**Kick-off: kiosk transformer substation, 10/0.4 kV, two supplies**

Town network companies are replacing brick substations that feed flats, pumps and clinics. They want a factory-built kiosk transformer substation that keeps the lights on when one 10 kV cable fails. We plan 60 a year.

**Duty**
- Two 10 kV, 50 Hz supplies, each with a 630 kVA oil-filled transformer. If one supply fails, the other takes over both halves of the load without a visit.
- Eight outgoing 250 A circuits. Each is metered for billing, and so is each supply.
- Designed to IEC 62271-202: 12.5 kA on the 10 kV side, 75 kV impulse, IP23.
- Full load at 40 °C in the shade.

**Site**
- Existing foundation, 5000 x 4500 mm outside, which bears only along its edges and on a middle wall from front to rear. The cable space below is vented.
- 10 kV cables are 46 mm thick. Under each transformer a DN100 pipe leads to the site's oil pit; we hold back at least 20% of one transformer's oil ourselves.
- The customer hangs its own double doors, made for openings 2210 mm wide, over the low-voltage front. We supply the hinge halves.
- No higher than 2750 mm above the foundation.

**Transport and service**
- Nothing on the lorry wider than 2550 mm. No lift above 5.5 t, oil included.
- A transformer must be exchangeable with the roof on.
- Nobody may reach a transformer or a 10 kV fuse before its 10 kV side is off and earthed.
- No hand lever needs more than 250 N.

**Cost**
- Works cost at most 90,000 euros, transformers included.

**Shop**
We make switchgear and transformers, with machining, winding, sheet-metal, coating, welding and assembly shops. Outside firms supply castings, mouldings, forgings, extrusions, springs, insulation and standard electrical gear.

# The design

**1. What the duty comes to**
630 kVA is 36.4 A at 10 kV and 909 A at 400 V. At an estimated 5.5% impedance a low-voltage fault reaches 909 / 0.055 = 16.5 kA. A transformer comes to about 2.2 t: core 0.8, windings 0.35, oil 0.45, tank and fittings 0.6. The worst cases are that weight rolling over a floor held only on the foundation's walls, a 10 kV fault, and a tired operator at a lever.

**2. One foundation, two loads for the lorry**
A single 5000 mm body cannot travel at 2550 mm. I split it into two modules of 2500 x 4500 mm, bolted together on site. Concrete shells lose on weight: floor and roof alone, 100 mm thick, are 2 x 2.5 x 4.5 x 0.1 x 2.4 = 5.4 t a module. So the shell is welded steel: 2 mm skins and 1.5 mm partitions on folded posts and 40 mm tube.

Each module has a roof falling 4.5° outward, and together they make a low gable 2480 mm high. A 15° roof would add 470 mm and break the height limit.

**3. Getting a transformer out**
The low-voltage room is in front, the 10 kV room at the rear, the transformer between them. Taking it out through an end would mean stripping a switch room. It therefore rolls out sideways on two rails, through a doorway 1910 mm wide; the tank is about 960 mm across its fins.

A cross member lies right under each rail. It is a 100 x 50 mm channel folded from 4 mm S355. Two rollers of 5.5 kN, 820 mm apart on a 2450 mm span, give 4.7 kN m and about 207 MPa. S235 would be left with hardly any margin.

**4. Oil, flux and heat**
The low-voltage coil has 22 turns, 10.5 V each. On a stepped core of 307 cm², some 96% of it steel, that is about 1.6 T. Its 450 x 0.7 mm foil carries 2.9 A/mm². Corrugated tank walls cool 490 litres of oil and flex as it swells, so no expansion vessel is needed.

Each transformer loses 8.65 kW. Louvres alone would leave the hottest day to the wind, so a thermostat starts a 1500 m³/h fan in the floor. Its air warms by at most 8650 / (0.417 x 1.13 x 1005) = 18 K.

**5. Breaking 10 kV at spring speed**
A circuit breaker with relays would do, but the cost aim favours a load-break switch with three 63 A fuses. The fuses clear faults; a blown one trips all three poles through its striker.

Blades moved directly by hand would draw an arc at the pace of the hand. Here the lever charges a closing spring, and on its way back takes it over dead centre. From there that spring draws the shaft closed through a latch, and an opening spring always pulls the other way. Lifting the latch opens the switch wherever the lever is held. The closing spring peaks at 1020 N on a 60 mm crank, so the 440 mm lever needs at most 1020 x 60 / 440 = 139 N, plus friction.

Insulators hold the live bars 130 mm off the earthed frame. Poles stand 240 mm apart.

**6. Keys instead of warnings**
Notched discs let the earthing switch turn only with the main switch open. It earths both ends of the fuses. Closed and locked, it gives up the only key to the transformer doors, and those doors keep the key until both leaves are shut. A claw ties the fuse door to the same earthing switch. What stays live lies under a 10 mm GPO-3 shelf with slots 10 and 12 mm wide. Where the slots of blade and rod run together the opening is 20 mm wide, partly filled by those two; it needs a test with a finger probe. The rod must move aside until shelf stands between the two slots. Its own slot, 12 mm wide and not filled to its ends, can still let a finger in and needs the same test.

**7. Copper across a joint that moves**
Each module has its own busbar section, of 60 x 10 mm copper: 909 / 600 = 1.5 A/mm². A withdrawable tie breaker joins the sections, and a controller lets only two of the three main breakers close.

Rigid bars over the module joint would need both modules set dead true. Flexible copper links take up 15 mm each way and come off for transport. GPO-3 cleats hold the bars: at an estimated 39 kA peak the force is about 2.2 kN per metre at 120 mm spacing, and 2.9 kN on the tie bars, which lie 90 mm apart.

**8. Eight feeders and ten meters**
Panels are 750 mm wide and 600 mm deep. One feeder panel a module holds two knife isolators, each feeding two 250 A breakers, with four meters on its door. Each incomer door has the fifth. Isolator handles go past dead centre, so the blades cannot push them open.

**9. Processes for 60 a year**
- Sheet-metal parts are laser-cut and folded; the doors' louvres are pressed with a standard punch tool. No part has the volume to pay for a die of its own, and this serves the cost aim.
- Tube and channel are sawn and welded. Shafts and pins are turned.
- Copper bars are cut, drilled and bent.
- GPO-3 and G10 laminates are routed and drilled; the arc chutes are milled.
- Coils are wound, cores stacked.
- Bought: breakers, isolators, meters, relays, fuses, bushings, insulators, arresters, castors, hinges, locks, fans, springs, insulating board, flexible links, fasteners.

**10. Order of assembly**
1. Weld bases, floors, posts, partitions and skins; coat them.
2. Bolt the modules together with four M12.
3. Build and wire the boards, lower them in, fit the flexible links.
4. Fit out each 10 kV cubicle through its open drive side, close it and lower it in.
5. Hang core and coils from the lid, lower them into the tank, fill it.
6. Set the transformers on their rails, chock them, connect them through the hatches.
7. Hang the doors; fit roofs, lifting lugs and ridge cap; test.
8. For transport, take off the roofs and joint links, unplug the control loom that crosses the joint and part the modules.

**11. Check against the brief**
- Two 630 kVA supplies with automatic changeover: provided; to be tested. One transformer carries 630 kVA in all, not twice that. Does the buyer's whole load stay within that? If not, the controller needs feeders it can shed.
- Eight metered 250 A circuits and two metered supplies: provided; heating to be tested. With both breakers of a pair at full load, their 35 x 6 mm branch bar carries 500 / 210 = 2.4 A/mm². All four circuits of a half at once get 909 / 4 = 227 A each.
- 12.5 kA, 75 kV and the rest of IEC 62271-202: to be tested. The switch is our own and needs its full type test.
- IP23: to be tested, and only with the customer's front doors hung.
- Full load at 40 °C: to be tested. It depends on the fan and on the site's vents. Even at 1500 m³/h the air leaves at up to 40 + 18 = 58 °C, and the thermometer opens the breaker once the oil reaches 95 °C. That leaves 37 K; the oil's rise must be worked out first, and fins or fan enlarged if it is more.
- Foundation 5000 x 4500 mm: met by two bases of 2500 x 4500 mm, borne on its edges and middle wall. Front openings 2210 mm: met, 2500 - 2 x 145 mm between the posts, which carry the pin halves of the hinges.
- 46 mm cables: met, with a gland of that bore.
- DN100 pipe: met in bore only. The flange's four 10 mm holes on 150 mm are not the standard pattern, so the pipe needs a flange to match.
- Oil held back: missed as it stands. The tray has room for 155 of 490 litres, 32%, but its outlet is in its floor, so it needs a standpipe, 60 of the tray's 88 mm high: that keeps 155 x 60 / 88 = 106 litres, 22%, and sends the rest to the pit. The tank's drain valve hangs right above, so the pipe's mouth needs a hood, or a leak at the valve would bypass the tray. Oil from the outermost fin edges can also fall outside the rails and miss the tray; drip plates must lead it in.
- Height 2750 mm: met, 2480 mm.
- Width 2550 mm: met by the bodies, 2526 mm over the earth bolts. Missed by a module with its roof on, 2558 mm, so roofs travel separately and tilted.
- Lift 5.5 t: met by estimate. Estimates for the pair run from 8 to 9.2 t, so up to about 4.6 t a module on average, and a little more for the one with the tie breaker. That is slightly over the 4 x 11 kN, or 4.5 t, taken for the lugs; to be weighed. They must be recalculated for two of them carrying all: 4.6 x 9.81 / 2 = 23 kN each, or more.
- Transformer exchange with the roof on: met. The tank, about 960 mm wide and with its stems 1640 mm above the foundation, passes a doorway 1910 mm wide under a lintel at 2150 mm.
- Off and earthed before access: met on the 10 kV side, by the discs, key and claw above. On the low-voltage side no key ties the knife isolator to the doors; the breaker's undervoltage release and the operator must prevent back-feed. That isolator needs a key lock which frees the doors only with it locked open. The cable cover is only screwed, so the supply must be earthed at its far end before it comes off; it needs a padlock, its key kept there.
- 250 N: met by the switch lever, 139 N plus friction. Isolators and earthing levers, estimated at up to 200 N, are to be tested; the isolators' levers and links are sized for the full 250 N.
- 90,000 euros: not costed; parts and shop hours must be priced before release. Fused switches and sheet work without special dies serve it; some 1700 pieces to assemble work against it.

Weak spots, all still open:
- The cleats' M8 bolts hold in 3.5 mm of thread, so they get only 5 N m. The plates need press-in nuts there, and longer bolts to fill them.
- A feeder door forced against its check may bend the 2 mm panel front beside the top hinge, which needs a backing plate.
- The flat band at the ends of the tank fins is estimated at 170 MPa. That is at 0.1 bar; the relief valve opens at 0.3 and must be set to lift before the band yields.
- On the ridge side two M10 hold each roof. At 1 kPa of suction they share about 5.9 kN, and the thin beam flange there needs a test. More bolts must go between them, as at the eave.

The model that follows has none of these changes yet. All hold up its release, the shedding of feeders only if the buyer's whole load is over 630 kVA.

design.py (build123d, millimetres) builds the pieces and their assembly, and ends with product, the parts list, where each made piece names the folder of its shop programs. Its other words: bodies: what moves as one, the first standing still; joins: how the copies of a body hold; joints: a tree, each at 0 in the pose drawn; stops: copies that meet at the end of a range; loops: pins that close a linkage; followers: pushed along until they touch; springs: their two ends; order: each copy with the way it comes from, and how far; show: about six seconds of the product at work; yearly: how many are made in a year; spec: the ratings, loads, sizes and flows of such a product; tools: tool points with their payload; harnesses: wires and cables with their ends, holds and runs, cut to length; fills: oil, gas, sand, potting or vacuum in a vessel, not drawn. Part 1 of 8:

FILE: design.py
"""Two-module kiosk transformer substation, 2 x 630 kVA, 10/0.4 kV."""
from collections import defaultdict, namedtuple
from math import asin, atan2, cos, degrees, dist, radians, sin, sqrt, tan

from build123d import *


# ---- Sizes: fits and contacts
SHOULDER, LONG_SHOULDER, GRIP_PRESS = 4.6, 10.2, 0.08
CHEEK_T, CHEEK_R, CHEEK_W, CHEEK_PRELOAD = 1.5, 3, 30, 3  # spring contacts: each cheek is bent 3 degrees (2 mm) further than it sits, and presses with 40 to 70 N
FORK_REACH, FORK_FLARE, FORK_ANGLES, FORK_NECK, PIVOT_FORK_W = 39, 9, (15, 30), 17, 32  # a cheek leans in to the blade, then flares
PIVOT_D, PIVOT_HOLE, RIVET_TAIL, RIVET_HEAD, RIVET_SET = 8, 8.2, 6, (16, 3), (9, 3)  # pivots of links and blades
CLEARANCE = {6: 6.6, 8: 9, 10: 11, 12: 13.5, 16: 17.5}  # screw holes, ISO 273 medium
SHEET_SCREW, SHEET_HOLE, SHEET_PILOT, COVER_LAP = (6.3, 16), 7, 5, 18  # screwed covers

# ---- Sizes: enclosure. x is 0 at a module's middle, y at its low-voltage front, z on the foundation.
MODULE_W, MODULE_L = 2500, 4500
HALF_W = MODULE_W / 2
BASE_H, BASE_FLANGE, BASE_T, CROSS_T = 100, 50, 5, 4
FLOOR_T, SKIN_T, PARTITION_T = 3, 2, 1.5
FLOOR_Z, WALL_TOP = BASE_H + FLOOR_T, 2190
TUBE, TUBE_T, PARTITION_LIP = 40, 2, 20
LINTEL_Z = WALL_TOP - TUBE
WALL_H, STUD_H = WALL_TOP - FLOOR_Z, LINTEL_Z - FLOOR_Z
STUD_X = HALF_W - SKIN_T - TUBE / 2
POST_W, POST_D, POST_T, POST_LIP = 145, 60, 3, 14
SKIN_START = 4
BAY_Y, SIDE_DOORWAY = 1920, 1910
BAY_FRONT, BAY_REAR = BAY_Y - SIDE_DOORWAY / 2, BAY_Y + SIDE_DOORWAY / 2
JAMB_YS = (BAY_FRONT - TUBE / 2, BAY_REAR + TUBE / 2)
LV_WALL_Y, HV_WALL_Y = BAY_FRONT - TUBE - PARTITION_T, BAY_REAR + TUBE  # partitions
FLOOR_SEAMS = (BAY_FRONT - TUBE, BAY_REAR + TUBE)  # each on the middle of a cross member
END_DOORWAY = MODULE_W - 2 * POST_W
GAUGE, RAIL_L, RAIL_W, RAIL_H, RAIL_T = 820, 2300, 60, 30, 6  # transformer rails
RAIL_YS = (BAY_Y - GAUGE / 2, BAY_Y + GAUGE / 2)
PLUG_WELD_D, PLUG_WELD_XS = 10, (-1000, -500, 0, 500, 1000)  # floor to cross member, under each rail
HV_STUD_Y = 3700
CROSS_YS = (450, FLOOR_SEAMS[0], *RAIL_YS, FLOOR_SEAMS[1], HV_STUD_Y)
TRAY_W, TRAY_H = GAUGE - BASE_FLANGE, 90
OUTLET_X, OUTLET_BORE, OUTLET_D, OUTLET_CIRCLE = -500, 100, 190, 150  # flange for the pipe DN100 to that pit
EARTH_BOSS_L, EARTH_BOSS_YS = 20, (60, MODULE_L - 60)
EARTH_STRIP, EARTH_STRIP_X, EARTH_STRIP_Y, EARTH_STRIP_L = (40, 6), 1180, 800, 3600
NEUTRAL_EARTH_Y, BAY_EARTH_Y = 845, 2265  # bolts of the earth strip
HATCH_X, HATCH_W, HATCH_ZS = 865, 640, (150, 1570)  # it opens on the bars that cross the module joint
LINK_HATCH_W, LINK_HATCH_ZS = 520, (1050, 1425)  # it opens right under the bolts of the transformer links
HV_WINDOW, HV_WINDOW_Z = (800, 1300), 1050  # the cubicle's back closes it
JOINT_YS, ROOF_BOLT_Y, SOCKET_HOLE = (90, 1100, 2740, 4410), 2125, 25  # module and roof bolts
EAVE_BOLT_YS = (-ROOF_BOLT_Y, -1350, 690, 1350, ROOF_BOLT_Y)  # from the middle; two stand beside the rafters, and take 1.4 kN each at 1 kPa of suction
SEAL_D, SUPPLY_D = 80, 46  # 10 kV cable and its gland in the floor
LV_ENTRY, GLAND_WINDOW, GLAND_PITCH, GLAND_D = (-999, 600), (184, 194), (112, 120), 60  # four feeder cables; the rear two rise straight under the lower breakers
CABLE_PIT, CORE_LUG_XS = (230, 232, 88), (-260, -170, -80, 10)  # it sinks the glands to 297 under those terminals; the neutral cores' bolts
FAN_AT, FAN_PLATE, FAN_HOLES, FAN_BORE, FAN_H, FAN_T, FAN_BOX = (-135, 1215), 485, 435, 360, 100, 2, (220, 80)  # plate fan 350; its box's x and width
FAN_SCREWS, FAN_SCREW, FAN_LEAD_Z = [(u * FAN_HOLES / 2, v * FAN_HOLES / 2) for u in (-1, 1) for v in (-1, 1)], 6, 170
FAN_LEAD_X = FAN_AT[0] + FAN_BOX[0]
STRIKER, STRIKER_XS = (130, 30, 4), (-620, 1690)

LUG_T, LUG_R, LUG_Z, LUG_FOOT_W, LUG_FOOT_H = 12, 20, 2010, 52, 130
LUG_H, LUG_NECK, LUG_IN, LUG_OUT, LUG_EYE_Z = 335, 40, 68, 158, 258
NUT_PLATE = (128, 12)
LUG_BOLTS, LUG_HOLE = [(-33, 17 + 32 * k) for k in range(4)], 13

ROOF_PITCH, ROOF_T, BEAM_T, BEAM_FLANGE = 4.5, 2, 2.5, 45
EAVE_H, RIB_H, RIB_LIP, GABLE_OUT, SLOPE_L = 42, 50, 22, 40, 2562
RIDGE_H = EAVE_H + MODULE_W * tan(radians(ROOF_PITCH))
SLOPE = Pos(0, 0, RIDGE_H) * Rot(0, ROOF_PITCH, 0)
ROOF_L = MODULE_L + 2 * GABLE_OUT
WIDE_PAN, NARROW_PAN, PAN_R = 980, 820, 4
CAP_W, CAP_T, CAP_SCREW_X, CAP_SCREW_IN, CAP_PILOT = 150, 1.5, 100, 13, 3.8  # ridge cap

LEAF_T, LEAF_D, LEAF_Z, LEAF_GAP = 2, 30, 108, 3
HEADER_H = 150  # over the rear doors
SIDE_LEAF = (SIDE_DOORWAY / 2 - 2 * LEAF_GAP, LINTEL_Z - LEAF_GAP - LEAF_Z)
REAR_LEAF = (END_DOORWAY / 2 - 2 * LEAF_GAP, SIDE_LEAF[1] - HEADER_H)
HINGE_ZS, HINGE_OUT, HINGE_L, HINGE_H, HINGE_T, KNUCKLE_D, HINGE_PIN = (368, 1795), 12, 102, 50, 6, 22, 14
LOUVRE_L, LOUVRE_W, LOUVRE_H = 100, 22, 9
LOUVRE_GRID, LOUVRE_ZS = (140, 33, 3, 10), (500, 1720)
SCREEN_FIELD, SCREEN_RIM, SCREEN_SLOT, SCREEN_WEB = (400, 340), 10, 8, 2
SIGN_W, SIGN_H, SIGN_T, SIGN_Z = 240, 190, 1, 1340
LOCK_X, LOCK_Z, LOCK_CASE, SPINDLE_D, SPINDLE_SQUARE, SPINDLE_NOSE = 65, 1100, (80, 20, 135), 16, 10, 16
LOCK_FLOOR, COLLAR_D, COLLAR_Y = 8, 24, 12
KEEPER_L, KEEPER_T, KEEPER_H, ASTRAGAL_W = 400, 8, 25, 22
CAM_PIN, CAM_T, ROD_W, ROD_T, ROD_TIP = 18, 5, 20, 4, 2  # lock works
ROD_Y, FOOT_ROD_X, HEAD_ROD_X = HALF_W - STUD_X, LOCK_X - CAM_PIN, LOCK_X + CAM_PIN
CAM_Y = ROD_Y - SHOULDER / 2 - CAM_T
ROD_GUIDE, ROD_SLOT, ROD_HOLE = (ROD_W + 0.6, ROD_T + 0.6), (26, 8), 25  # in the leaf's edge, in sheet and in sections
FOOT_ROD = LOCK_Z + CAM_PIN - LEAF_Z + ROD_TIP
SIDE_ROD = LINTEL_Z - LEAF_GAP - LOCK_Z + CAM_PIN + ROD_TIP
REAR_ROD = SIDE_ROD - HEADER_H
KEY_LOCK_THREAD, KEY_LOCK_HEAD, KEY_LOCK_L, KEY_LOCK_BORE, KEY_LOCK_Z = 18, (24, 8), 30, 12, 45  # trapped-key lock of the transformer doors
KEY_BOLT_D, KEY_BOLT_HOLE, KEY_STROKE, KEYWAY = 8, 10, 8, (2, 7, 22)
ROD_LUG, ROD_PAWL_X, ROD_PAWL_FALL, PAWL_BLOCK = (25, 10), 20, 8, (8, 30, 24)  # pawls hold the transformer door's rods drawn until both leaves are shut
ROD_PAWL_ARM, ROD_PAWL_MOUTH, ROD_PAWL_NOSE, ROD_PAWL_WEIGHT = (-18, -4), 55, 108, 50  # from the pivot, which is in line with the lug
ROD_PAWL_ZS, LEAF_FINGER = (300, LINTEL_Z - 16 - ROD_PAWL_NOSE), 15  # at the foot rod and the head rod
DOOR_SEAL_W, DOOR_SEAL_T = 6, 4.5  # behind the lock rods
STAY_D, STAY_HOLE, STAY_R, STAY_L, STAY_HOOK, STAY_TOE = 8, 8.6, 12, 380, 28, 22  # wind hook
STAY_Y, STAY_EYE, STAY_LIFT = 75, (200, 18), 30  # behind the sill; its hole in the leaf, from the hinge and the face
STAY_OUT = STAY_Y + HINGE_OUT + STAY_EYE[0]
STAY_BACK = sqrt(STAY_L ** 2 - STAY_OUT ** 2)
STAY_X, STAY_SWING = HINGE_OUT + STAY_EYE[1] + STAY_BACK, round(degrees(atan2(STAY_OUT, -STAY_BACK)), 1)
STAY_SEAT = STAY_R - sqrt((STAY_R - STAY_D / 2) ** 2 - (STAY_R - STAY_HOLE / 2) ** 2)  # where a bend meets the hole's edge
STAY_LEG = 2 * STAY_SEAT + FLOOR_T + STAY_LIFT
BARRIER_Z, BARRIER, BARRIER_HOOK_T = 1200, (25, 60), 6

# ---- Sizes: low-voltage panels. x is 0 at a panel's middle, y on its face, z on the foundation.
PANEL_W, PANEL_D, PANEL_T, PANEL_Y, PANEL_FLANGE = 750, 600, 2, 150, 30
FEEDER_X = -825
INCOMER_X, TIE_X = FEEDER_X + PANEL_W, FEEDER_X + 2 * PANEL_W
PLINTH_H, END_COVER = 30, 50
COVER_D, GUARD_Y, GUARD_W = LV_WALL_Y - PANEL_Y - 3.5, 550, HALF_W - SKIN_T - TIE_X - PANEL_W / 2 - 3  # they shut off the bars behind the panels
PANEL_Z, HEAD_Z, PANEL_TOP = FLOOR_Z + PLINTH_H, 2005, 2173
PANEL_IN = PANEL_W / 2 - 2 * PANEL_T
OPENING_W, OPENING_H, OPENING_Z = 550, 1750, 1075
DOOR_T, DOOR_D, DOOR_GAP = 2, 20, 3
DOOR_HINGE_ZS, DOOR_HINGE_OUT, DOOR_HINGE = (402, 1067, 1732), 7, (22, 54)
DOOR_HINGE_X = (OPENING_W - DOOR_GAP) / 2
CHECK_R, CHECK_W, CHECK_TOE, CHECK_ROOT = 78, 20, 25, 163  # the feeder door's stop arm, about the hinge; its root's bearing
LATCH_X, LATCH_ZS = -225, (552, 1585)
DEVICE_HOLE = 22.5  # 22 mm hole
DEVICE_XS = (-150, -50, 50, 150)
INCOMER_ROWS, TIE_ROWS, SELECTOR_Z = (1160, 1037), (1320, 1191), 1302
INSTRUMENT, INSTRUMENT_CUT, INSTRUMENT_D, INSTRUMENT_Z = 72, 68, 55, 2095  # meter 72 in cutout 68
INSTRUMENT_XS = [143 * (k - 1.5) for k in range(4)]
METER_W, METER_D, METER_H, METER_COVER = 170, 72, 265, 85
METER_WINDOW, METER_WINDOW_Z = (140, 62), 168
METER_SCREWS, METER_SCREW = [(-70, 15), (70, 15)], 4
SCREW_COLLAR_H = 1.5  # drawn from the door's sheet and tapped
FEEDER_METERS = [(x, z) for z in (1565, 1075) for x in (-102, 102)]
INCOMER_METERS = [(0, 1565)]
TEST_BLOCK, TEST_DROP, TEST_SCREW_X = (198, 35, 72), 73, 88
TEST_COVER_SCREWS, SEAM = [((0, 0), 7), ((80, -20), 13)], 1  # place and head of the screws that hold and seal its cover
GROMMET_D, GROMMET_BORE, GROMMET_DROP = 25, 15, 195
LIMIT_X, LIMIT_Z, LIMIT_SCREWS = -348, 170, [(-12, -18), (-12, 18)]
LIMIT_ENTRY_X, LIMIT_ENTRY_D, LIMIT_ENTRY_L = 6, 12, 10
PLUNGER_AT, PLUNGER_D, PLUNGER_STROKE = (8, 7), 12, 5
AUX_BOX, AUX_Y, AUX_Z, AUX_SCREW_Z = (90, 220, 300), 120, 1275, 110
LIGHT_SWITCH_IN, LIGHT_SWITCH_Z, LIGHT_SWITCH_SCREWS = 22, 1085, [(0, -27), (0, 27)]
ROOM_LAMP_X, ROOM_LAMP_L, ROOM_LAMP_D, ROOM_LAMP_SCREW_X = 780, 600, 30, 280  # behind the lintel

BAR_W, BAR_T, FEEDER_BAR_W, BAR_HOLE, BAR_END, BAR_NEXT = 60, 10, 40, CLEARANCE[12], 20, 40  # bar end 60
WASHER_D, WASHER_T = 29, 3  # conical washer of the bar joints
POLE, COLUMN_X, TIE_COLUMN_X = 120, 110, 0  # the tie breaker runs out through the middle of its doorway
COLUMNS = (COLUMN_X, PANEL_W + COLUMN_X, 2 * PANEL_W + TIE_COLUMN_X)  # from the feeder panel's middle
POLES = (-POLE, 0, POLE)
PLATE_Y, PLATE_T, PLATE_Z, PLATE_TOP = 555, 4, 260, 1800  # mounting plate
TERMINAL_Y, BUS_Y, BUS_ZS, NEUTRAL_Z = 510, 460, (1880, 1980, 2080), 200
SLING_D, PANEL_SLING = 30, (330, PANEL_TOP - 45)  # for a crane hook
BUS_START, BUS_WINDOW, SUPPORT_T, SUPPORT_SCREWS = -378, (70, 310), 10, [(-50, -100), (50, 100)]
NEUTRAL_BOLT_X, NEUTRAL_LINK_X, CORNER_HOLE = 355, 315, 6.5
NEUTRAL_SPAN = MODULE_W + FEEDER_X - TIE_X - 2 * NEUTRAL_LINK_X
TIE_BAR_ZS, TIE_STEP = (1310, 1400, 1490), 25
TIE_SPAN_X = MODULE_W + FEEDER_X + COLUMN_X - TIE_X - TIE_COLUMN_X  # from a tie tail to its dropper in the other module
TIE_LINK_L, SPLIT_BOW = 220, (120, 45)  # flexible links cross the module joint, and take up 15 mm of setting each way
Cleat = namedtuple("Cleat", "pitch bar back bolt_x bolt_l")  # bars' pitch and width; from the mounting plate to their backs; its two bolts
CLEAT_Y, CLEAT_T, CLEAT_L, CLEAT_THREAD = PLATE_Y + PLATE_T, 20, 350, 3.5  # the cleats take the bars' short-circuit forces off bolts and terminals
DROPPER_CLEAT, TAIL_CLEAT = [Cleat(POLE, bar, PANEL_D + BAR_T - CLEAT_Y, POLE / 2, 70) for bar in (FEEDER_BAR_W, BAR_W)]
TIE_CLEAT = Cleat(TIE_BAR_ZS[1] - TIE_BAR_ZS[0], BAR_W, TAIL_CLEAT.back + TIE_STEP + BAR_T, 150, 110)
CLEAT_ZS, INCOMER_CLEAT_Z, TIE_CLEAT_XS = (1255, 1575), 1400, (315, -300)  # the tie bars' cleats on the tie plate and the feeder plate
BREAKER, BREAKER_Z, BREAKER_TERMINAL, BREAKER_EAR_T = (370, 295, 300), 1400, 180, 12
BREAKER_SCREWS = [(x, z) for x in (-200, 200) for z in (-110, 110)]
DRAW_OUT, DRAW_OUT_STROKE = (340, 270), 50  # the tie breaker racks out of its cassette, off both bus sections
MCCB, MCCB_XS, MCCB_POLE, MCCB_TERMINAL = (105, 95, 165), (-230, -118), 35, 70
MCCB_SCREWS, TAP_FUSE_DROP = [(-17.5, 45), (17.5, -45)], 129
BRANCH_T, BRANCH_W, BRANCH_DROP = 6, 35, 245
BRANCH_LEVELS, BRANCH_STEP, BRANCH_BENDS = (-45, -95, -145), 20, (-25, -70, -175, -220)  # 14 mm of air between phases
HOOD_XS, HOOD_ZS, HOOD_D, HOOD_TIE_XS = (-310, -60), (570, 900), 155, (-275, -174)  # it leads the upper feeders' cables past the lower bars
CT_Z, CT_D = 1070, 76
DIN_X, DIN_Z, DIN_L, DIN_SCREW_X, DIN_MODULE = -210, 950, 200, 87.5, 17.8
RELAY_X, CONTROL_BREAKER_X, CONTROLLER_ROW_X = DIN_X - 15, DIN_X + 45, 35

HANDLE_X, FEEDER_HANDLE_ZS, INCOMER_HANDLE_Z = 322, (1640, 885), 817
Handle = namedtuple("Handle", "throw crank neck")  # neck: how far its link is cranked to clear the hub
HANDLES = {"Feeder": Handle(176, 26.1, 11), "Incomer": Handle(155, 28, 0)}  # a closed feeder handle stands upright, clear of the meters on the open door
CRANK_CLOSED, CRANK_BOSS, LEVER_T, BRACKET_T = -7, 9, 6, 3  # a closed handle's crank is past dead centre
FEEDER_LEVER, FEEDER_LEAN, INCOMER_LEVER, INCOMER_LEAN = 160, 2, 220, 8
HANDLE_OUT, LOBE_ANGLE, LINK_SLOT_Z, LINK_SLOT_H = 41, 30, 15, 58
LOBE_R = (HANDLE_OUT - BRACKET_T - CRANK_BOSS) / cos(radians(LOBE_ANGLE))
BRACKET_IN, HUB_D, LINK_T, LINK_W, LINK_SHOULDER = 20, 12, 6, 14, 6.6
LINK_X = HANDLE_X - LEVER_T / 2 - 0.5 - LINK_T
CROSSBAR_END = LINK_X - COLUMN_X - 0.5
BRACKET_W, SHORT_CHEEK = 47, 48  # a U is as wide as its shorter cheek
ISOLATOR_DROP, JAW_PITCH, JAW_FOOT, JAW_TERMINAL = 55, 125, 15, 45  # knife isolator
BLADE_W, FEEDER_BLADE_T, BLADE_OUT, BLADE_OPEN, CROSSBAR_R, CROSSBAR_D = 40, 6, 56, 50, 68, 16
ISOLATOR_Y = TERMINAL_Y + JAW_FOOT
ISOLATOR_SCREWS = [(-60, -40), (60, 165)]

# ---- Sizes: wiring
METER_NETS = [(f"{kind}{phase}{end}", amps) for phase in "ABC" for kind, end, amps in (("I", "1", 5), ("U", "", 0.1), ("I", "2", 5))] + [("N", 0.1)]
METER_WIRE, METER_PITCH, TEST_PITCH, WIRE_OUT, TAIL_L, FAN_L = "2.5 mm2 white flex", 13, 17, 24, 32, 118
LOOM_R, LOOM_DOOR_X, LOOM_SIDE_Y, HINGE_LOOP = 8, 190, 200, 350
LOOM_BAR_H, TIE_PITCH, TIE_ZS = 10, 50, (600, 1400)  # tie bar on a door, tie bridges in a panel's side
TIE_HOLE, TIE_SPAN, LEAD_R, CABLE_R, MOUNT_H = 7, 18, 3, 4, 6  # a tie's pair of holes; how far a lone wire, a cable and a door's loom stand off
RISER_X, RISER_Y, RISER_ZS = 335, 260, range(400, 2000, 250)  # ties of upright looms on plates and sides
RAIL_TIE_OFF, INCOMER_RAIL_TIE, TIE_RAIL_TIE, CONTROLLER_TIE_X = 120, -280, -200, 100
NEUTRAL_TIE_XS, LINK_TAPE_XS, NEUTRAL_TIE_Z = (-215, 60, 215), (280, 90), NEUTRAL_Z + BAR_W / 2 + 6
COVER_TIES = [(500, NEUTRAL_TIE_Z), (60, 2140)]
ROUND_FLANGE, UNDER_COVER = [(-315, 537, 280), (-305, 570, 238), (-340, 612, 238)], [(290, 622, 236), (370, 630, 150), (424, 620, 118), (445, 580, 170)]  # ways of the control looms
CONTROL_NETS = ("off", "charged", "reset", "L", "N", "close", "open", "auto", "on", "tripped", "ask")  # the ways of a breaker's terminal strip
REMOTE_NETS = CONTROL_NETS[3:]
STRIP_YS, STRIP_H, WAY_PITCH = (300, 325), 25, 6
LIGHTING_CABLE, TERMINAL_LS = {"kind": "2x1.5 cable", "d": 6.9}, {"ferrule": 5, "ring": 11}
DOOR_BOND_Z, CUBICLE_BOND_XS, RAIL_TURN_L, RAIL_DROP_L = 550, (190, 360), 120, 180
FEEDER_TIE_XS, CT_STRIP_DROP, CT_PITCH, CT_ROW, FORK_OFF = (250, 60), 110, 9, 22, 55
# Height at the hinge and on the plate; length from the test block and to the breaker
FEEDER_LOOMS = [(1250, 1180, 350, 405), (1300, 1220, 145, 280), (650, 400, 410, 405), (700, 440, 240, 265)]
LOOM_CORNER = (PANEL_IN - 35, 420)
INCOMER_LOOM_Z, INCOMER_LOOM_L = 1250, 260
LEAF_BOND_IN, LEAF_BOND_AT, LEAF_BOND_L, DOOR_WIRE = 70, (110, 380), 470, "6 mm2 green-yellow flex"
BOND_IN, BOND_Z, BOND_L = 22, 235, 425
BOND_PATH = [(1085, 50, BOND_Z), (1020, -20, 160), (1050, -35, 22)]
HV_VOLTS, LV_COIL_VOLTS, LV_AMPS, HERTZ = 10000, 231, 909, 50
HV_AMPS, HV_COIL_AMPS, FAN_AMPS, TRIP_AMPS, EARTH_WIRE = 36.4, 21, 0.65, 1.3, "50 mm2 green-yellow flex"
SUPPLY_TAILS, SHAFT_BOND_L, HV_LINK_L, TANK_BONDS, NEUTRAL_BONDS = (520, 427, 520), 700, 880, (750, 820), (440, 330)
TRIP_LEAD_X, TRIP_LEAD_ZS, TRIP_LEAD_FLOOR = 585, (100, 500, 900), [((330, 1080), (1, 0.5, 0)), ((625, 1380), (0.1, 1, 0))]  # the thermometer's lead on the tank and the floor
COIL_LEAD_FLOOR = [((625, 2460), (-0.1, 1, 0)), ((330, 2690), (-1, 0, 0)), ((0, 2690), (-1, 0, 0)), ((-320, 2690), (-1, 0, 0))]  # the trip coil's lead, behind the transformer
COIL_LEAD_OUT, COIL_LEAD_SIDE = 25, [*[((840, z), (0, 0, 1)) for z in (400, 850, 1300, 1750)], *[((y, 1900), (0, -1, 0)) for y in (650, 220)], ((55, 1600), (0, 0, -1)), ((55, 1430), (0, 0, -1))]  # and round the levers

# ---- Sizes: transformer, from the middle of the tank floor
TRANSFORMER_X = INCOMER_X + COLUMN_X
TANK_L, TANK_W, TANK_H, TANK_FLOOR = 1200, 480, 1050, 6
FIN_T, FIN_GAP, FIN_PITCH, FIN_RIM = 1.2, 6, 45, 10  # the fins run to within 10 of floor and rim: the flat band sees 170 MPa at 0.1 bar over the oil's head
LONG_FINS, SHORT_FINS = (26, 240), (9, 150)
RIM_W, RIM_T, LID_T = 50, 20, 8
GASKET_W, GASKET_T, REBATE_W, REBATE_D = 15, 4, 18, 3  # the lid lands on the rim with the gasket squeezed by a quarter
LID_EYE_D, LID_EYE_HOLE, LID_EYE_H = 90, 40, 55
LID_Z = TANK_H + RIM_T
LID_TOP = LID_Z + LID_T
LID_BOLTS = [(210 * k, s * 270) for k in range(-3, 4) for s in (-1, 1)] + [(s * 630, 0) for s in (-1, 1)]
ROLLER_D, ROLLER_W, FORK_DROP, FORK_T, FORK_IN = 125, 40, 77.5, 6, 22
SKID_W, SKID_H, SKID_T = 100, 40, 6
TANK_Z = FLOOR_Z + RAIL_T + ROLLER_D / 2 + FORK_DROP + SKID_H + TANK_FLOOR
CHOCK_T, CHOCK_TOE, CHOCK_HEEL, CHOCK_HORN, CHOCK_BOLT = 20, 26, 140, (45, 85, 120), (80, 12)  # from under a roller
CHOCK_BOLT_XS = [TRANSFORMER_X + s * (GAUGE / 2 + CHOCK_BOLT[0]) for s in (-1, 1)]
PACKETS = [(196, 75), (166, 128), (126, 168), (76, 196)]  # strip width and stack, in a circle of 210
LIMB_PITCH, WINDOW_Z, WINDOW_H = 380, 218, 520
LIMBS = (-LIMB_PITCH, 0, LIMB_PITCH)
YOKE_OFF = PACKETS[0][0] / 2
CLAMP_L, CLAMP_H, CLAMP_FLANGE, CLAMP_T, CLAMP_BOLT_X = 1150, 160, 60, 6, 515  # the bolts pass beyond the yokes' ends, so that no steel closes round a limb
LINER_L, LINER_T = 900, 2  # pressboard between yoke and clamp
CLAMP_Y, TIE_ROD_X, TIE_ROD_Y, TIE_ROD_L = PACKETS[-1][1] / 2 + LINER_T, 550, 132, 880
HANGER_T, HANGER_FOOT, HANGER_THREAD, HANGER_Z = 25, 50, 55, WINDOW_Z + WINDOW_H + CLAMP_H
CRADLE_T, CRADLE_H, CRADLE_PLAY, CRADLE_LEAD_IN = 10, 170, 1, (40, 60)
OIL_LITRES = 490  # full to the lid and sealed warm, so that the fins flex both ways from rest as the oil swells and shrinks
COIL_PLATE_T, LIMB_BORE, OIL_GROOVE, OIL_GROOVES = 30, 220, (20, 8), 6
WEDGE_W, WEDGE_T, WEDGE_TIP = 58, 8, (8, 15)  # two to a limb, planed to fit and driven down the coil's bore
COIL_Z, COIL_H = WINDOW_Z + COIL_PLATE_T, WINDOW_H - 2 * COIL_PLATE_T
LV_COIL, COIL_BARRIER, HV_COIL = (220, 272), (278, 290), (296, 360)
DUCT_W, DUCT_ANGLE = 4, 52  # cooling ducts between spacer sticks, one over each oil groove
LV_TURNS, LV_FOIL, HV_TURNS, HV_WIRE, CORE_SHEET = 22, (450, 0.7), 1000, 3, 0.3  # 952 turns are in circuit on the middle tap
LV_BUSHING_Y, HV_BUSHING_Y, LV_HOLE, HV_HOLE, HV_STUD_CIRCLE = -70, 125, 56, 74, 123  # tank holes 1/1250 and 24/250
LV_BUSHING_XS = (-2 * POLE, *POLES)
BUSHING_PLATE, BUSHING_PLATE_AT, ROOT_GAP = (500, 140, 20), (-POLE / 2, LV_BUSHING_Y), 0.1
LV_PORCELAIN_H, LV_COLLAR_H, LV_STEM_DROP, FLAG_H, FLAG_PAD, HV_PORCELAIN_H, HV_SHOULDER = 75, 25, 80, 45, 15, 230, 28
FLAG_Z = LID_TOP + LV_PORCELAIN_H + 15
FLAG_HOLE_YS = (-55, -55 - BAR_NEXT)
LINK_Z = TANK_Z + FLAG_Z + FLAG_H
LINK_Y = PANEL_Y + PANEL_D + 60
LINK_L = BAY_Y + LV_BUSHING_Y + FLAG_HOLE_YS[0] + BAR_END - LINK_Y
LINK_BOW, LINK_NUT = (200, 80), (22, 10)
LINK_PLATE_X, LINK_PLATE_SCREWS = TRANSFORMER_X - POLE / 2, [(-255, 0), (255, 0)]
HV_LINK_Z = LID_TOP + HV_PORCELAIN_H + 14
TAP_AT, RELIEF_AT, LEVEL_AT, THERMOMETER_AT, DRAIN_AT, PORT_D = (460, 20), (-440, 110), (-440, -110), (460, -150), (-540, 0), 30
DRAIN_BORE, DRAIN_PLUG_D, DRAIN_PLUG_Z, DRAIN_L, FILLER_BORE, TAP_STEP = 15, 28, 40, 76, 22, 30
LEAD_W, LEAD_T, TAIL_YS, LEAD_Z, STEM_NUT_H = 50, 6, (-116, -130), 935, 15  # the foil's end bars and their leads, 3 A/mm2
LEAD_TAB_Z = LID_Z - LV_COLLAR_H - STEM_NUT_H - LEAD_T / 2
TAIL_WINDOW, TAIL_WINDOW_R, TAIL_WINDOW_Y = (70, 32), 7, sum(TAIL_YS) / 2
HV_STEM_DROP, HV_LEAD_Y, LINE_LEAD_X, COIL_END_ANGLE, COIL_END_IN = 111, 200, 140, 45, 40
TAP_DECK, TAP_DECK_Z, TAP_PITCH, TAPS, TAP_SPINDLE, TAP_FOOT_X = (40, 45), 978, 15, 6, 110, LIMB_PITCH / 2
TAP_XS, DELTA_TAPE_XS = (-LIMB_PITCH, -120, LIMB_PITCH), (310, 70, -310)  # the taps keep clear of the bushings
TANK_EARTH_Y = 300

# ---- Sizes: high-voltage cubicle. x is 0 at its middle, y on its face, z on the foundation
CUBICLE_W, CUBICLE_D, CUBICLE_H, CUBICLE_T, BACK_T, DRIVE_T = 1000, 910, 2000, 2, 3, 6
CUBICLE_FLANGE, DRIVE_SCREWS = 40, [(y, z) for y in (24, CUBICLE_D - 26) for z in (600, 1700)]
FUSE_DOOR_Z, FUSE_DOOR_H, FUSE_HINGE_ZS, FUSE_BOND_Z = 1505, 890, (1200, 1810), 1700
CABLE_COVER_ZS, PANE_Z = (200, 1005), 885
SHELF_Z, SHELF_T, SHELF_YS, SHELF_GAP, SHELF_TAB, SHELF_TAB_YS = 1023, 10, (7, 895), 6, 50, (65, 835)  # it shuts the live cable side off from the fuses
CUBICLE_Y = HV_WALL_Y + PARTITION_T + CUBICLE_D
SIDE_X = CUBICLE_W / 2 - CUBICLE_T
EAR_Y, EAR_W, EAR_UP = 520, 70, 25  # lifting ears
HV_POLE, INSULATOR_H, POST_STUD = 240, 130, 15
HV_POLES = (-HV_POLE, 0, HV_POLE)
BACK_Y = CUBICLE_D - BACK_T
FRAME_T, FRAME_W, FRAME_X, SCREEN_BOLT_Z = 10, 60, -450, 300
FRAME_Y = BACK_Y - FRAME_T
LIVE_Y = FRAME_Y - INSULATOR_H
HV_BAR_W, HV_FOOT = 40, 10
ARRESTER_Z, JAW_POST_Z, HINGE_POST_Z, FLANGE_BOLT_Z = 605, 715, 1145, 62
HV_PIVOT, HV_BLADE_L, HV_BLADE_W, HV_BLADE_T, HV_BLADE_PIN, HV_BLADE_SET = (727, 1100), 288, 20, 8, 155, 10
HV_JAW_Z, CHUTE_Z, PUSH_ROD_T, WALL_BUSHING_OUT = 830, 742, 10, 160
ARC_KNIFE_T, ARC_KNIFE, ARC_TANG = 3, (-34, 14, -328, -310), 15  # its y and z from the blade's pivot: it leaves its own jaw 28 after the blade has left the main one
ARC_JAW_Z, ARC_JAW_W, ARC_JAW_REACH, ARC_JAW_LEAN, ARC_CHAMBER = 782, 10, 58, 5, (22, 72)
CHUTE_W, CHUTE_FOOT, CHUTE_SLOT, CHUTE_RADII, CHUTE_END, SLOT_R = 30, 20, 4, (294, 332, 344), 27, 62.5  # its top, the slot's floor and its underside, about the blade's pivot
CHUTE_CENTRE = (HV_PIVOT[0] - LIVE_Y + HV_FOOT + 2 * CHEEK_T, HV_PIVOT[1] - CHUTE_Z)
FUSE_Z, FUSE_BODY, FUSE_CAP, FUSE_CAP_L, FUSE_OUT, CLIP_WRAP = 1400, 292, 45, 33, 40, 20  # HV fuse 292
CLIP_ZS = (FUSE_Z - (FUSE_BODY + FUSE_CAP_L) / 2, FUSE_Z + (FUSE_BODY + FUSE_CAP_L) / 2)
WALL_BUSHING_Z, WALL_BUSHING_IN = CLIP_ZS[1], FRAME_T + INSULATOR_H - CHEEK_T
MAIN_SHAFT, EARTH_SHAFT, SHAFT_D, JOURNAL_D, SHAFT_SQUARE, SQUARE_SHORT = (300, 1100), (480, 1290), 30, 25, 17, 0.5
UPPER_RISE, COUPLER_X, COUPLER_ANGLE = 490, 430, 135  # a second earthing shaft, for the transformer's side of the fuses, follows the first through a rod
UPPER_SHAFT, TRIP_SHAFT = (EARTH_SHAFT[0], EARTH_SHAFT[1] + UPPER_RISE), (300, 1390)
SHAFTS = (MAIN_SHAFT, EARTH_SHAFT, UPPER_SHAFT, TRIP_SHAFT)
BUSH_D, BUSH_SPIGOT, BUSH_L, SHAFT_PLAY, END_PLAY = 40, 32, 17, 0.2, 0.3
LUG_FLAT, LUG_FLAT_L = 10, 30  # on the earthing shaft, for its lead
HV_CRANK, HV_CRANK_ANGLE, HV_THROW = 100, 5, 90
EARTH_JAW, EARTH_X, EARTH_T = (716, 1180), 24, 6
SHELF_SLOTS = [(0, HV_BLADE_T, 602, 738), (-(HV_BLADE_T + PUSH_ROD_T) / 2, PUSH_ROD_T, 515, 625), (EARTH_X, HV_BLADE_T, 360, 600)]  # x, thickness, from and to y: blade, push rod, earthing blade
EARTH_ANGLE = degrees(atan2(EARTH_JAW[1] - EARTH_SHAFT[1], EARTH_JAW[0] - EARTH_SHAFT[0])) - HV_THROW
ARM_W, ARM_HUB, KNIFE_L, BLADE_BEVEL = 26, 56, 45, (3, 3 * tan(radians(30)))
KNIFE_EDGE = ARM_W / 2 + BLADE_BEVEL[0]
BOLT_CRANK, BOLT_TIP_Y, BOLT_STEP, BOLT_GUIDE_Y = 65, 8, 22, 120  # door interlock
BOLT_X = EARTH_X - HV_POLE - (EARTH_T + SHOULDER) / 2
BOLT_Y, BOLT_Z = EARTH_SHAFT[0] + BOLT_CRANK * cos(radians(EARTH_ANGLE)), EARTH_SHAFT[1] + BOLT_CRANK * sin(radians(EARTH_ANGLE))
GUIDE_H, GUIDE_WEB, PAWL_BRACKET_H = 50, -63, 30
PAWL_PIVOT, PAWL_RIM, PAWL_DROP, PAWL_PLAY = (40, 60), 74.5, 35, 1.5  # y, and z above the bolt
CLAW_ANGLE, CLAW_SLOT, CLAW_PRONG, STAPLE_AT, STAPLE_T = -110, 9, (40, 11), (30, 32), 6
DISC_R, DISC_T, DISC_GAP, EARTH_DISC_T, SPRING_CRANK_T = 150, 8, 0.4, 12, 20
HV_LEVER_L, HV_LEVER_W, HV_HANDLE, MAIN_LEVER_ANGLE, EARTH_LEVER_ANGLE = 440, 30, (26, 110), 138, 50
DISC_X, SHAFT_SHOULDER = SIDE_X + BUSH_L + 0.5, SIDE_X - DRIVE_T - END_PLAY
DRIVE_PLATE_X, EARTH_DISC_X = DISC_X + DISC_T + DISC_GAP, DISC_X + 2  # the earthing disc lies in the way of both the switch's lever and its drive plate
SPRING_CRANK_X, SPRING_CRANK_W, STUB_D = DRIVE_PLATE_X + DISC_T + DISC_GAP, 36, 16
STUB_END = SPRING_CRANK_X + SPRING_CRANK_T + END_PLAY
POINTER, POINTER_ANGLE = (10, 24), 215
CRANK_THROW, LEVER_FREE, LEVER_BACK = 100, 30, 65  # the crank rests charged 10 past dead centre; the lever runs free so far ahead of it and behind it
Toggle = namedtuple("Toggle", "shaft anchor pin stop")  # radius and bearing of a spring's anchor, of its crank pin and of the stop
Spring = namedtuple("Spring", "d wire coils free")
STOP_D, CRANK_PIN_D, SPRING_X = 16, 20, SIDE_X + 84
BUFFER_D, BUFFER_L, BUFFER_R = 56, 28, 105  # it takes the 20 J that are left of a stroke, in 6 mm and at 7 kN
TOOTH_ANGLE, TOOTH_R, TOOTH_W, HOOK_BITE = 163, 143, 14, 4  # the crank's arm, which lands on the buffer, and by which the latch holds the switch closed
# Out along that arm's face, and on from it: the latch's pivot, its spring's two posts, and the middle line of its back and finger
LATCH_PIVOT, LATCH_POSTS, LATCH_BACK, LATCH_W, LATCH_LIFT = (137, 80), ((155, 52), (85, 62)), ((155, 52), (155, -8), (175, -24), (171, -47), (171, -84)), 16, 7
LATCH_T, HOOK_X, SMALL_SPRING_X = 10, DRIVE_PLATE_X + DISC_T, SIDE_X + 51
ROCKER_TOE, ROCKER_PIN, ROCKER_ARM, ROCKER_W, ROCKER_STOP, TRIP_TURN = (158, 148), (DISC_R + 0.8 * PIVOT_D, 126), 150, 20, 80, 4  # toe and cam pin about the main shaft
LEVER_LOBE, LOBE_H, DETENT_D = (16, 30, 33, 43), 11, 6  # the lever's angles at which its cam lifts the rocker and lets it down
FINGER_KNEE_Y, FINGER_W, FINGER_HUB, FINGER_PIN_D, STRIKER_D, STRIKER_GAP = 440, 20, 50, 4, 10, 2  # a fuse's striker trips the switch with 30 N, in 20 of its 30 mm
TRIP_COIL, TRIP_COIL_AT, TRIP_COIL_SCREWS = (56, 36, 66), (190, 1338), (-20, 20)
MAIN_TOGGLE = Toggle(MAIN_SHAFT, (400, 115), (60, 205), (BUFFER_R, TOOTH_ANGLE - degrees(asin(BUFFER_D / 2 / BUFFER_R))))
OPENING_TOGGLE, EARTH_TOGGLE = Toggle(MAIN_SHAFT, (410, 5), (75, 260), MAIN_TOGGLE.stop), Toggle(EARTH_SHAFT, (290, 0), (90, 135), (60, 0))
TOGGLES = (MAIN_TOGGLE, EARTH_TOGGLE, OPENING_TOGGLE)
CLOSING_SPRING = Spring(36, 5.5, 50, 320)  # 660 to 1020 N, 47 J; at the jaws 39 N m against their 12 and the opening spring's 21
OPENING_SPRING = Spring(30, 3.5, 54, 245)  # 160 to 310 N, 23 J; it holds the switch open with 3.8 N m against 1.3 of weight
EARTH_SPRING, LATCH_SPRING = Spring(32, 4.5, 56, 305), Spring(12, 1.4, 25, 55)  # 250 N at rest and 6 J; 35 N
KEY_LOCK_R, KEY_LOCK_ANGLE = 120, 85
KEY_FREE_AT = [axis + KEY_LOCK_R * f(radians(KEY_LOCK_ANGLE + HV_THROW)) for axis, f in zip(EARTH_SHAFT, (cos, sin))]
DRIVE_GUARD, DRIVE_GUARD_D, LEVER_WAY, KEY_HOLE_D = (85, 805, 880, 1500), 108, (35, 700), 80  # the guard's y and z; the levers pass under its skirts
HOOK_SEAT, GUARD_THREAD = (10, 6.5), 15
# Spigot, collar's diameter and length, length, and place of the hook
STOP_PIN, ANCHOR_PIN = (DRIVE_T, 50, BUSH_L, 56), (DRIVE_T, 30, 60, DRIVE_GUARD_D, SPRING_X - SIDE_X)
SPRING_PIN, CRANK_PIN, PLATE_PIN = [(spigot, CRANK_PIN_D, hook - 18, hook + 12, hook) for spigot, hook in (
    (EARTH_DISC_T, SPRING_X - EARTH_DISC_X - EARTH_DISC_T), (SPRING_CRANK_T + 2 * DISC_T, SPRING_X - SPRING_CRANK_X - SPRING_CRANK_T), (DISC_T, SPRING_X - HOOK_X))]
HV_ENTRY = (TRANSFORMER_X, CUBICLE_Y - LIVE_Y + 100)

LEAF_SWING = 180
DOOR_SWINGS = {"Feeder door": 105, "Incomer door": 114, "Tie door": 100, "Cubicle door": 180}
DEVICES = {"off": "Green lamp", "on": "Red lamp", "tripped": "Amber lamp", "charged": "Amber lamp", "close": "Black button", "open": "Red button", "reset": "Black button", "selector": "Selector"}

HEX = {6: (10, 4, 5.2), 8: (13, 5.3, 6.8), 10: (16, 6.4, 8.4), 12: (18, 7.5, 10.8), 16: (24, 10, 14.8), 30: (46, 18.7, STEM_NUT_H)}  # flats, head, nut
CUT = Mode.SUBTRACT
LOW = (Align.CENTER, Align.CENTER, Align.MIN)
PLANES = {"x": Plane.YZ, "y": Plane.XZ, "z": Plane.XY}


# ---- Sketches and features
def polar(r, angle, centre=(0, 0)):
    return centre[0] + r * cos(radians(angle)), centre[1] + r * sin(radians(angle))


def bearing(a, b):
    return degrees(atan2(b[1] - a[1], b[0] - a[0]))


def outline(*points, radius=0):
    with BuildSketch() as sketch:
        Polygon(*points, align=None)
        if radius:
            fillet(sketch.vertices(), radius)
    return sketch.sketch


def rectangle(u0, u1, v0, v1, radius=0):
    return outline((u0, v0), (u1, v0), (u1, v1), (u0, v1), radius=radius)


def circles(d, *centres):
    with BuildSketch() as sketch:
        with Locations(*centres or [(0, 0)]):
            Circle(d / 2)
    return sketch.sketch


def arm(a, b, width):
    """A flat bar with round ends about a and b."""
    with BuildSketch() as sketch:
        with Locations(((a[0] + b[0]) / 2, (a[1] + b[1]) / 2)):
            SlotCenterToCenter(dist(a, b), width, rotation=bearing(a, b))
    return sketch.sketch


def eased(sketch, radius, *corners):
    """Rounds the corners that lie nearest to the points given."""
    with BuildSketch() as rounded:
        add(sketch)
        fillet([rounded.vertices().sort_by_distance((*corner, 0))[0] for corner in corners], radius)
    return rounded.sketch


def folded(t, *path, r=None):
    """The section of sheet t thick whose middle follows the path, bent at an inside radius r (t if not given), or at one for each bend."""
    radii = r if isinstance(r, list) else [r or t] * len(path)
    headings = [bearing(a, b) for a, b in zip(path, path[1:])]
    turns = [0, *((b - a + 180) % 360 - 180 for a, b in zip(headings, headings[1:])), 0]
    faces = [[polar(side * t / 2 / cos(radians(turn / 2)), heading + turn / 2 + 90, point)
              for point, heading, turn in zip(path, [headings[0], *headings], turns)] for side in (-1, 1)]
    with BuildSketch() as sketch:
        Polygon(*faces[0], *reversed(faces[1]), align=None)
        for side, corners in zip((-1, 1), faces):
            for corner, turn, r in zip(corners[1:-1], turns[1:-1], radii):
                fillet(sketch.vertices().sort_by_distance((*corner, 0))[0], r if side * turn > 0 else r + t)
    return sketch.sketch


def prism(sketch, axis, start, end, mode=Mode.ADD):
    """Extrudes a sketch along x (drawn in y, z), y (in x, z) or z (in x, y)."""
    way = Vector(*(float(axis == name) for name in "xyz"))
    extrude(Pos(way * start) * (PLANES[axis] * sketch), end - start, dir=way, mode=mode)


def block(x0, x1, y0, y1, z0, z1, mode=Mode.ADD):
    prism(rectangle(x0, x1, y0, y1), "z", z0, z1, mode)


def drill(axis, d, centres=((0, 0),), start=-5000, end=5000):
    prism(circles(d, *centres), axis, start, end, CUT)


def window(axis, centre, width, height, radius=0, start=-5000, end=5000):
    u, v = centre
    prism(rectangle(u - width / 2, u + width / 2, v - height / 2, v + height / 2, radius), axis, start, end, CUT)


def tie_holes(axis, upright=(), level=()):
    """A pair of holes for each tie of a loom that runs upright or level."""
    half = TIE_SPAN / 2
    drill(axis, TIE_HOLE, [(u + s, v) for u, v in upright for s in (-half, half)] + [(u, v + s) for u, v in level for s in (-half, half)])


def turned(*profile):
    """Revolves a profile of (radius, z) about z."""
    revolve(Plane.XZ * outline(*profile), Axis.Z)


def sheds(core, rim, start, pitch, count):
    return [point for k in range(count) for z in [start + k * pitch] for point in ((core, z), (rim, z), (rim, z + 4), (core, z + pitch / 2))]


def tray(width, z0, z1, depth, t, r=None):
    """A sheet with its face on y = 0 and four edges folded back, the corners relieved."""
    half, relief = (width - t) / 2, (r or t) + 1.5 * t
    prism(folded(t, (-half, depth), (-half, t / 2), (half, t / 2), (half, depth), r=r), "z", z0 + relief, z1 - relief)
    prism(folded(t, (depth, z0 + t / 2), (t / 2, z0 + t / 2), (t / 2, z1 - t / 2), (depth, z1 - t / 2), r=r), "x", relief - width / 2, width / 2 - relief)


def cover_screws(width, top):
    return [(s * width / 3, top + COVER_LAP / 2) for s in (-1, 1)]


def screwed_cover(width, foot, top, t):
    """It lies before an opening in a sheet whose face is y = 0: its tongue hooks over the lower edge, and two screws hold its top."""
    knee = foot + 2.3 * t
    prism(folded(t, (-t / 2, top), (-t / 2, knee), (COVER_LAP - t / 2, knee - COVER_LAP)), "x", 5 - width / 2, width / 2 - 5)
    prism(rectangle(-width / 2 - COVER_LAP, width / 2 + COVER_LAP, knee + 2 * t, top + COVER_LAP, 5), "y", -t, 0)
    drill("y", SHEET_HOLE, cover_screws(width, top))


def covered_opening(x, width, foot, top):
    prism(rectangle(x - width / 2, x + width / 2, foot, top, 2), "y", -10, 10, CUT)
    drill("y", SHEET_PILOT, [(x + dx, z) for dx, z in cover_screws(width, top)])


def channel(height, flange, t):
    """A rolled channel, its back on u = 0."""
    return outline((0, 0), (flange, 0), (flange, t), (t, t), (t, height - t), (flange, height - t), (flange, height), (0, height))


def trough(width, height, t):
    """A rolled channel that lies on its back."""
    return outline((-width / 2, 0), (width / 2, 0), (width / 2, height), (width / 2 - t, height), (width / 2 - t, t), (t - width / 2, t), (t - width / 2, height), (-width / 2, height))


def box_tube(axis, start, end, width=TUBE, height=TUBE):
    with BuildSketch() as section:
        RectangleRounded(width, height, 2 * TUBE_T)
        RectangleRounded(width - 2 * TUBE_T, height - 2 * TUBE_T, TUBE_T, mode=CUT)
    prism(section.sketch, axis, start, end)


def hexagon(flats):
    with BuildSketch() as sketch:
        RegularPolygon(flats / 2, 6, major_radius=False)
    return sketch.sketch


def ring(bore, outside, height):
    with BuildPart() as part:
        Cylinder(outside / 2, height, align=LOW)
        drill("z", bore)
    return part.part


def mirrored(shape):
    with BuildPart() as part:
        add(shape)
        mirror(about=Plane.YZ, mode=Mode.REPLACE)
    return part.part


# ---- Standard parts
def make_bolt(d, length):
    with BuildPart() as part:
        prism(hexagon(HEX[d][0]), "z", 0, HEX[d][1])
        prism(circles(d), "z", -length, 0)
    return part.part


def make_flange_bolt(d, length):
    flange, flats, head = {6: (14.2, 10, 6.6), 8: (17.9, 13, 8.1), 10: (21.8, 15, 9.2)}[d]
    with BuildPart() as part:
        turned((0, -length), (d / 2, -length), (d / 2, 0), (flange / 2, 0), (flange / 2, 1.2), (flats / 2 - 1, 2.5), (0, 2.5))
        prism(hexagon(flats), "z", 1, head)
    return part.part


def make_bar_bolt(length):
    """M12 with a captive conical washer; z is 0 under the washer."""
    flats, head, _ = HEX[12]
    with BuildPart() as part:
        turned((0, WASHER_T - length), (6, WASHER_T - length), (6, 0), (WASHER_D / 2, 0), (WASHER_D / 2, WASHER_T), (0, WASHER_T))
        prism(hexagon(flats), "z", WASHER_T, WASHER_T + head)
    return part.part


def make_bar_nut():
    """M12; its flange spreads the load on the copper."""
    with BuildPart() as part:
        turned((0, 0), (13, 0), (13, 1.8), (8, 4), (0, 4))
        prism(hexagon(HEX[12][0]), "z", 0, 12)
        drill("z", 12)
    return part.part

def make_nut(d):
    with BuildPart() as part:
        prism(hexagon(HEX[d][0]), "z", 0, HEX[d][2])
        drill("z", d)
    return part.part


def make_pan_screw(d, length, pointed=False):
    tip = [(0.1 * d, -length), (d / 2, 0.8 * d - length)] if pointed else [(d / 2, -length)]
    with BuildPart() as part:
        turned((0, -length), *tip, (d / 2, 0), (0.95 * d, 0), (0.95 * d, 0.35 * d), (0.6 * d, 0.75 * d), (0, 0.75 * d))
    return part.part


def make_shoulder_screw(d, length, thread, thread_l):
    head, head_h = 0.8 * d, 0.65 * d
    with BuildPart() as part:
        turned((0, -length - thread_l), (thread / 2, -length - thread_l), (thread / 2, -length), (d / 2 - 0.025, -length), (d / 2 - 0.025, 0), (head, 0), (head, head_h), (0, head_h))
        prism(hexagon(d / 2), "z", head_h / 2, head_h, CUT)
    return part.part


def make_weld_nut():
    with BuildPart() as part:
        prism(hexagon(17), "z", 0, 8)
        drill("z", 10)
    return part.part


def make_weld_stud():
    with BuildPart() as part:
        turned((0, 0), (6.5, 0), (6.5, 3), (5, 3), (5, 40), (0, 40))
    return part.part


def make_dowel(d, length):
    with BuildPart() as part:
        Cylinder(d / 2, length, align=LOW)
    return part.part


def make_grommet(hole, bore, sheet, rim=2):
    lip = hole / 2 + min(hole / 20, 3)
    with BuildPart() as part:
        turned((bore / 2, -sheet - rim), (lip, -sheet - rim), (lip, -sheet), (hole / 2, -sheet), (hole / 2, 0), (lip, 0), (lip - 1, rim), (bore / 2, rim))
    return part.part


def make_cable_gland():
    """Its socket is welded into the floor; its nut squeezes a rubber ring that seals and grips the cable."""
    with BuildPart() as part:
        turned((SUPPLY_D / 2, -15), (SEAL_D / 2 - 0.2, -15), (SEAL_D / 2 - 0.2, 0), (SEAL_D / 2 + 4, 0), (SEAL_D / 2 + 4, 18), (SUPPLY_D / 2, 18))
        prism(hexagon(70) - circles(SUPPLY_D), "z", 18, 32)
    return part.part


def make_gland_plate():
    """Snaps into the pit's floor; its four membranes are pierced for the feeder cables."""
    half, deep = GLAND_WINDOW[0] / 2 - 0.1, GLAND_WINDOW[1] / 2 - 0.1
    with BuildPart() as part:
        prism(rectangle(-half, half, -deep, deep, 20), "z", -3 * FLOOR_T, 0)
        prism(rectangle(-half - 6, half + 6, -deep - 6, deep + 6, 26), "z", 0, 3)
        prism(outline((-deep - 0.8, -FLOOR_T), (-deep, -3 * FLOOR_T), (deep, -3 * FLOOR_T), (deep + 0.8, -FLOOR_T)), "x", -15, 15)
        drill("z", GLAND_D, [(u * GLAND_PITCH[0] / 2, v * GLAND_PITCH[1] / 2) for u in (-1, 1) for v in (-1, 1)], 2 - 3 * FLOOR_T)
    return part.part


# ---- Base
def make_base_side():
    with BuildPart() as part:
        prism(channel(BASE_H, BASE_FLANGE, BASE_T), "y", -MODULE_L / 2, MODULE_L / 2)
        prism(mitres(MODULE_L), "z", 0, BASE_H, Mode.INTERSECT)
        drill("z", ROD_HOLE, [(ROD_Y, s * (MODULE_L / 2 - BAY_Y) - FOOT_ROD_X) for s in (-1, 1)], start=BASE_H / 2)
    return part.part


def make_base_end():
    with BuildPart() as part:
        prism(channel(BASE_H, BASE_FLANGE, BASE_T), "y", -HALF_W, HALF_W)
        prism(mitres(MODULE_W), "z", 0, BASE_H, Mode.INTERSECT)
        drill("z", ROD_HOLE, [(ROD_Y, -FOOT_ROD_X)], start=BASE_H / 2)
    return part.part


def mitres(length):
    return outline((0, -length / 2), (length / 2, 0), (0, length / 2))


def make_cross_member():
    """Folded channel; its web runs on between the side channels' flanges."""
    half, mid = BASE_FLANGE / 2, CROSS_T / 2
    with BuildPart() as part:
        prism(folded(CROSS_T, (half, mid), (mid - half, mid), (mid - half, BASE_H - mid), (half, BASE_H - mid)), "x", BASE_FLANGE - HALF_W, HALF_W - BASE_FLANGE)
        block(BASE_T - HALF_W, HALF_W - BASE_T, -half, CROSS_T - half, 3 * CROSS_T, BASE_H - 3 * CROSS_T)
    return part.part


def make_oil_tray():
    """The corners are seal-welded."""
    with BuildPart() as part:
        tray(RAIL_L, -TRAY_W / 2, TRAY_W / 2, TRAY_H, SKIN_T, PAN_R)
        drill("y", OUTLET_BORE, [(OUTLET_X, 0)])
    return part.part


def make_tray_outlet():
    """Seal-welded under the tray; the pipe's flange is bolted to it from the cable space."""
    with BuildPart() as part:
        with BuildSketch():
            Circle(OUTLET_D / 2)
            Circle(OUTLET_BORE / 2, mode=CUT)
            with PolarLocations(OUTLET_CIRCLE / 2, 4, 45):
                Circle(5, mode=CUT)
        extrude(amount=BASE_H - TRAY_H)
    return part.part


def make_lv_floor():
    with BuildPart() as part:
        block(-HALF_W, HALF_W, 0, FLOOR_SEAMS[0], 0, FLOOR_T)
        window("z", LV_ENTRY, CABLE_PIT[0] - 2 * FLOOR_T, CABLE_PIT[1] - 2 * FLOOR_T, 10)
        drill("z", CLEARANCE[10], [(s * EARTH_STRIP_X, NEUTRAL_EARTH_Y) for s in (-1, 1)])
    return part.part
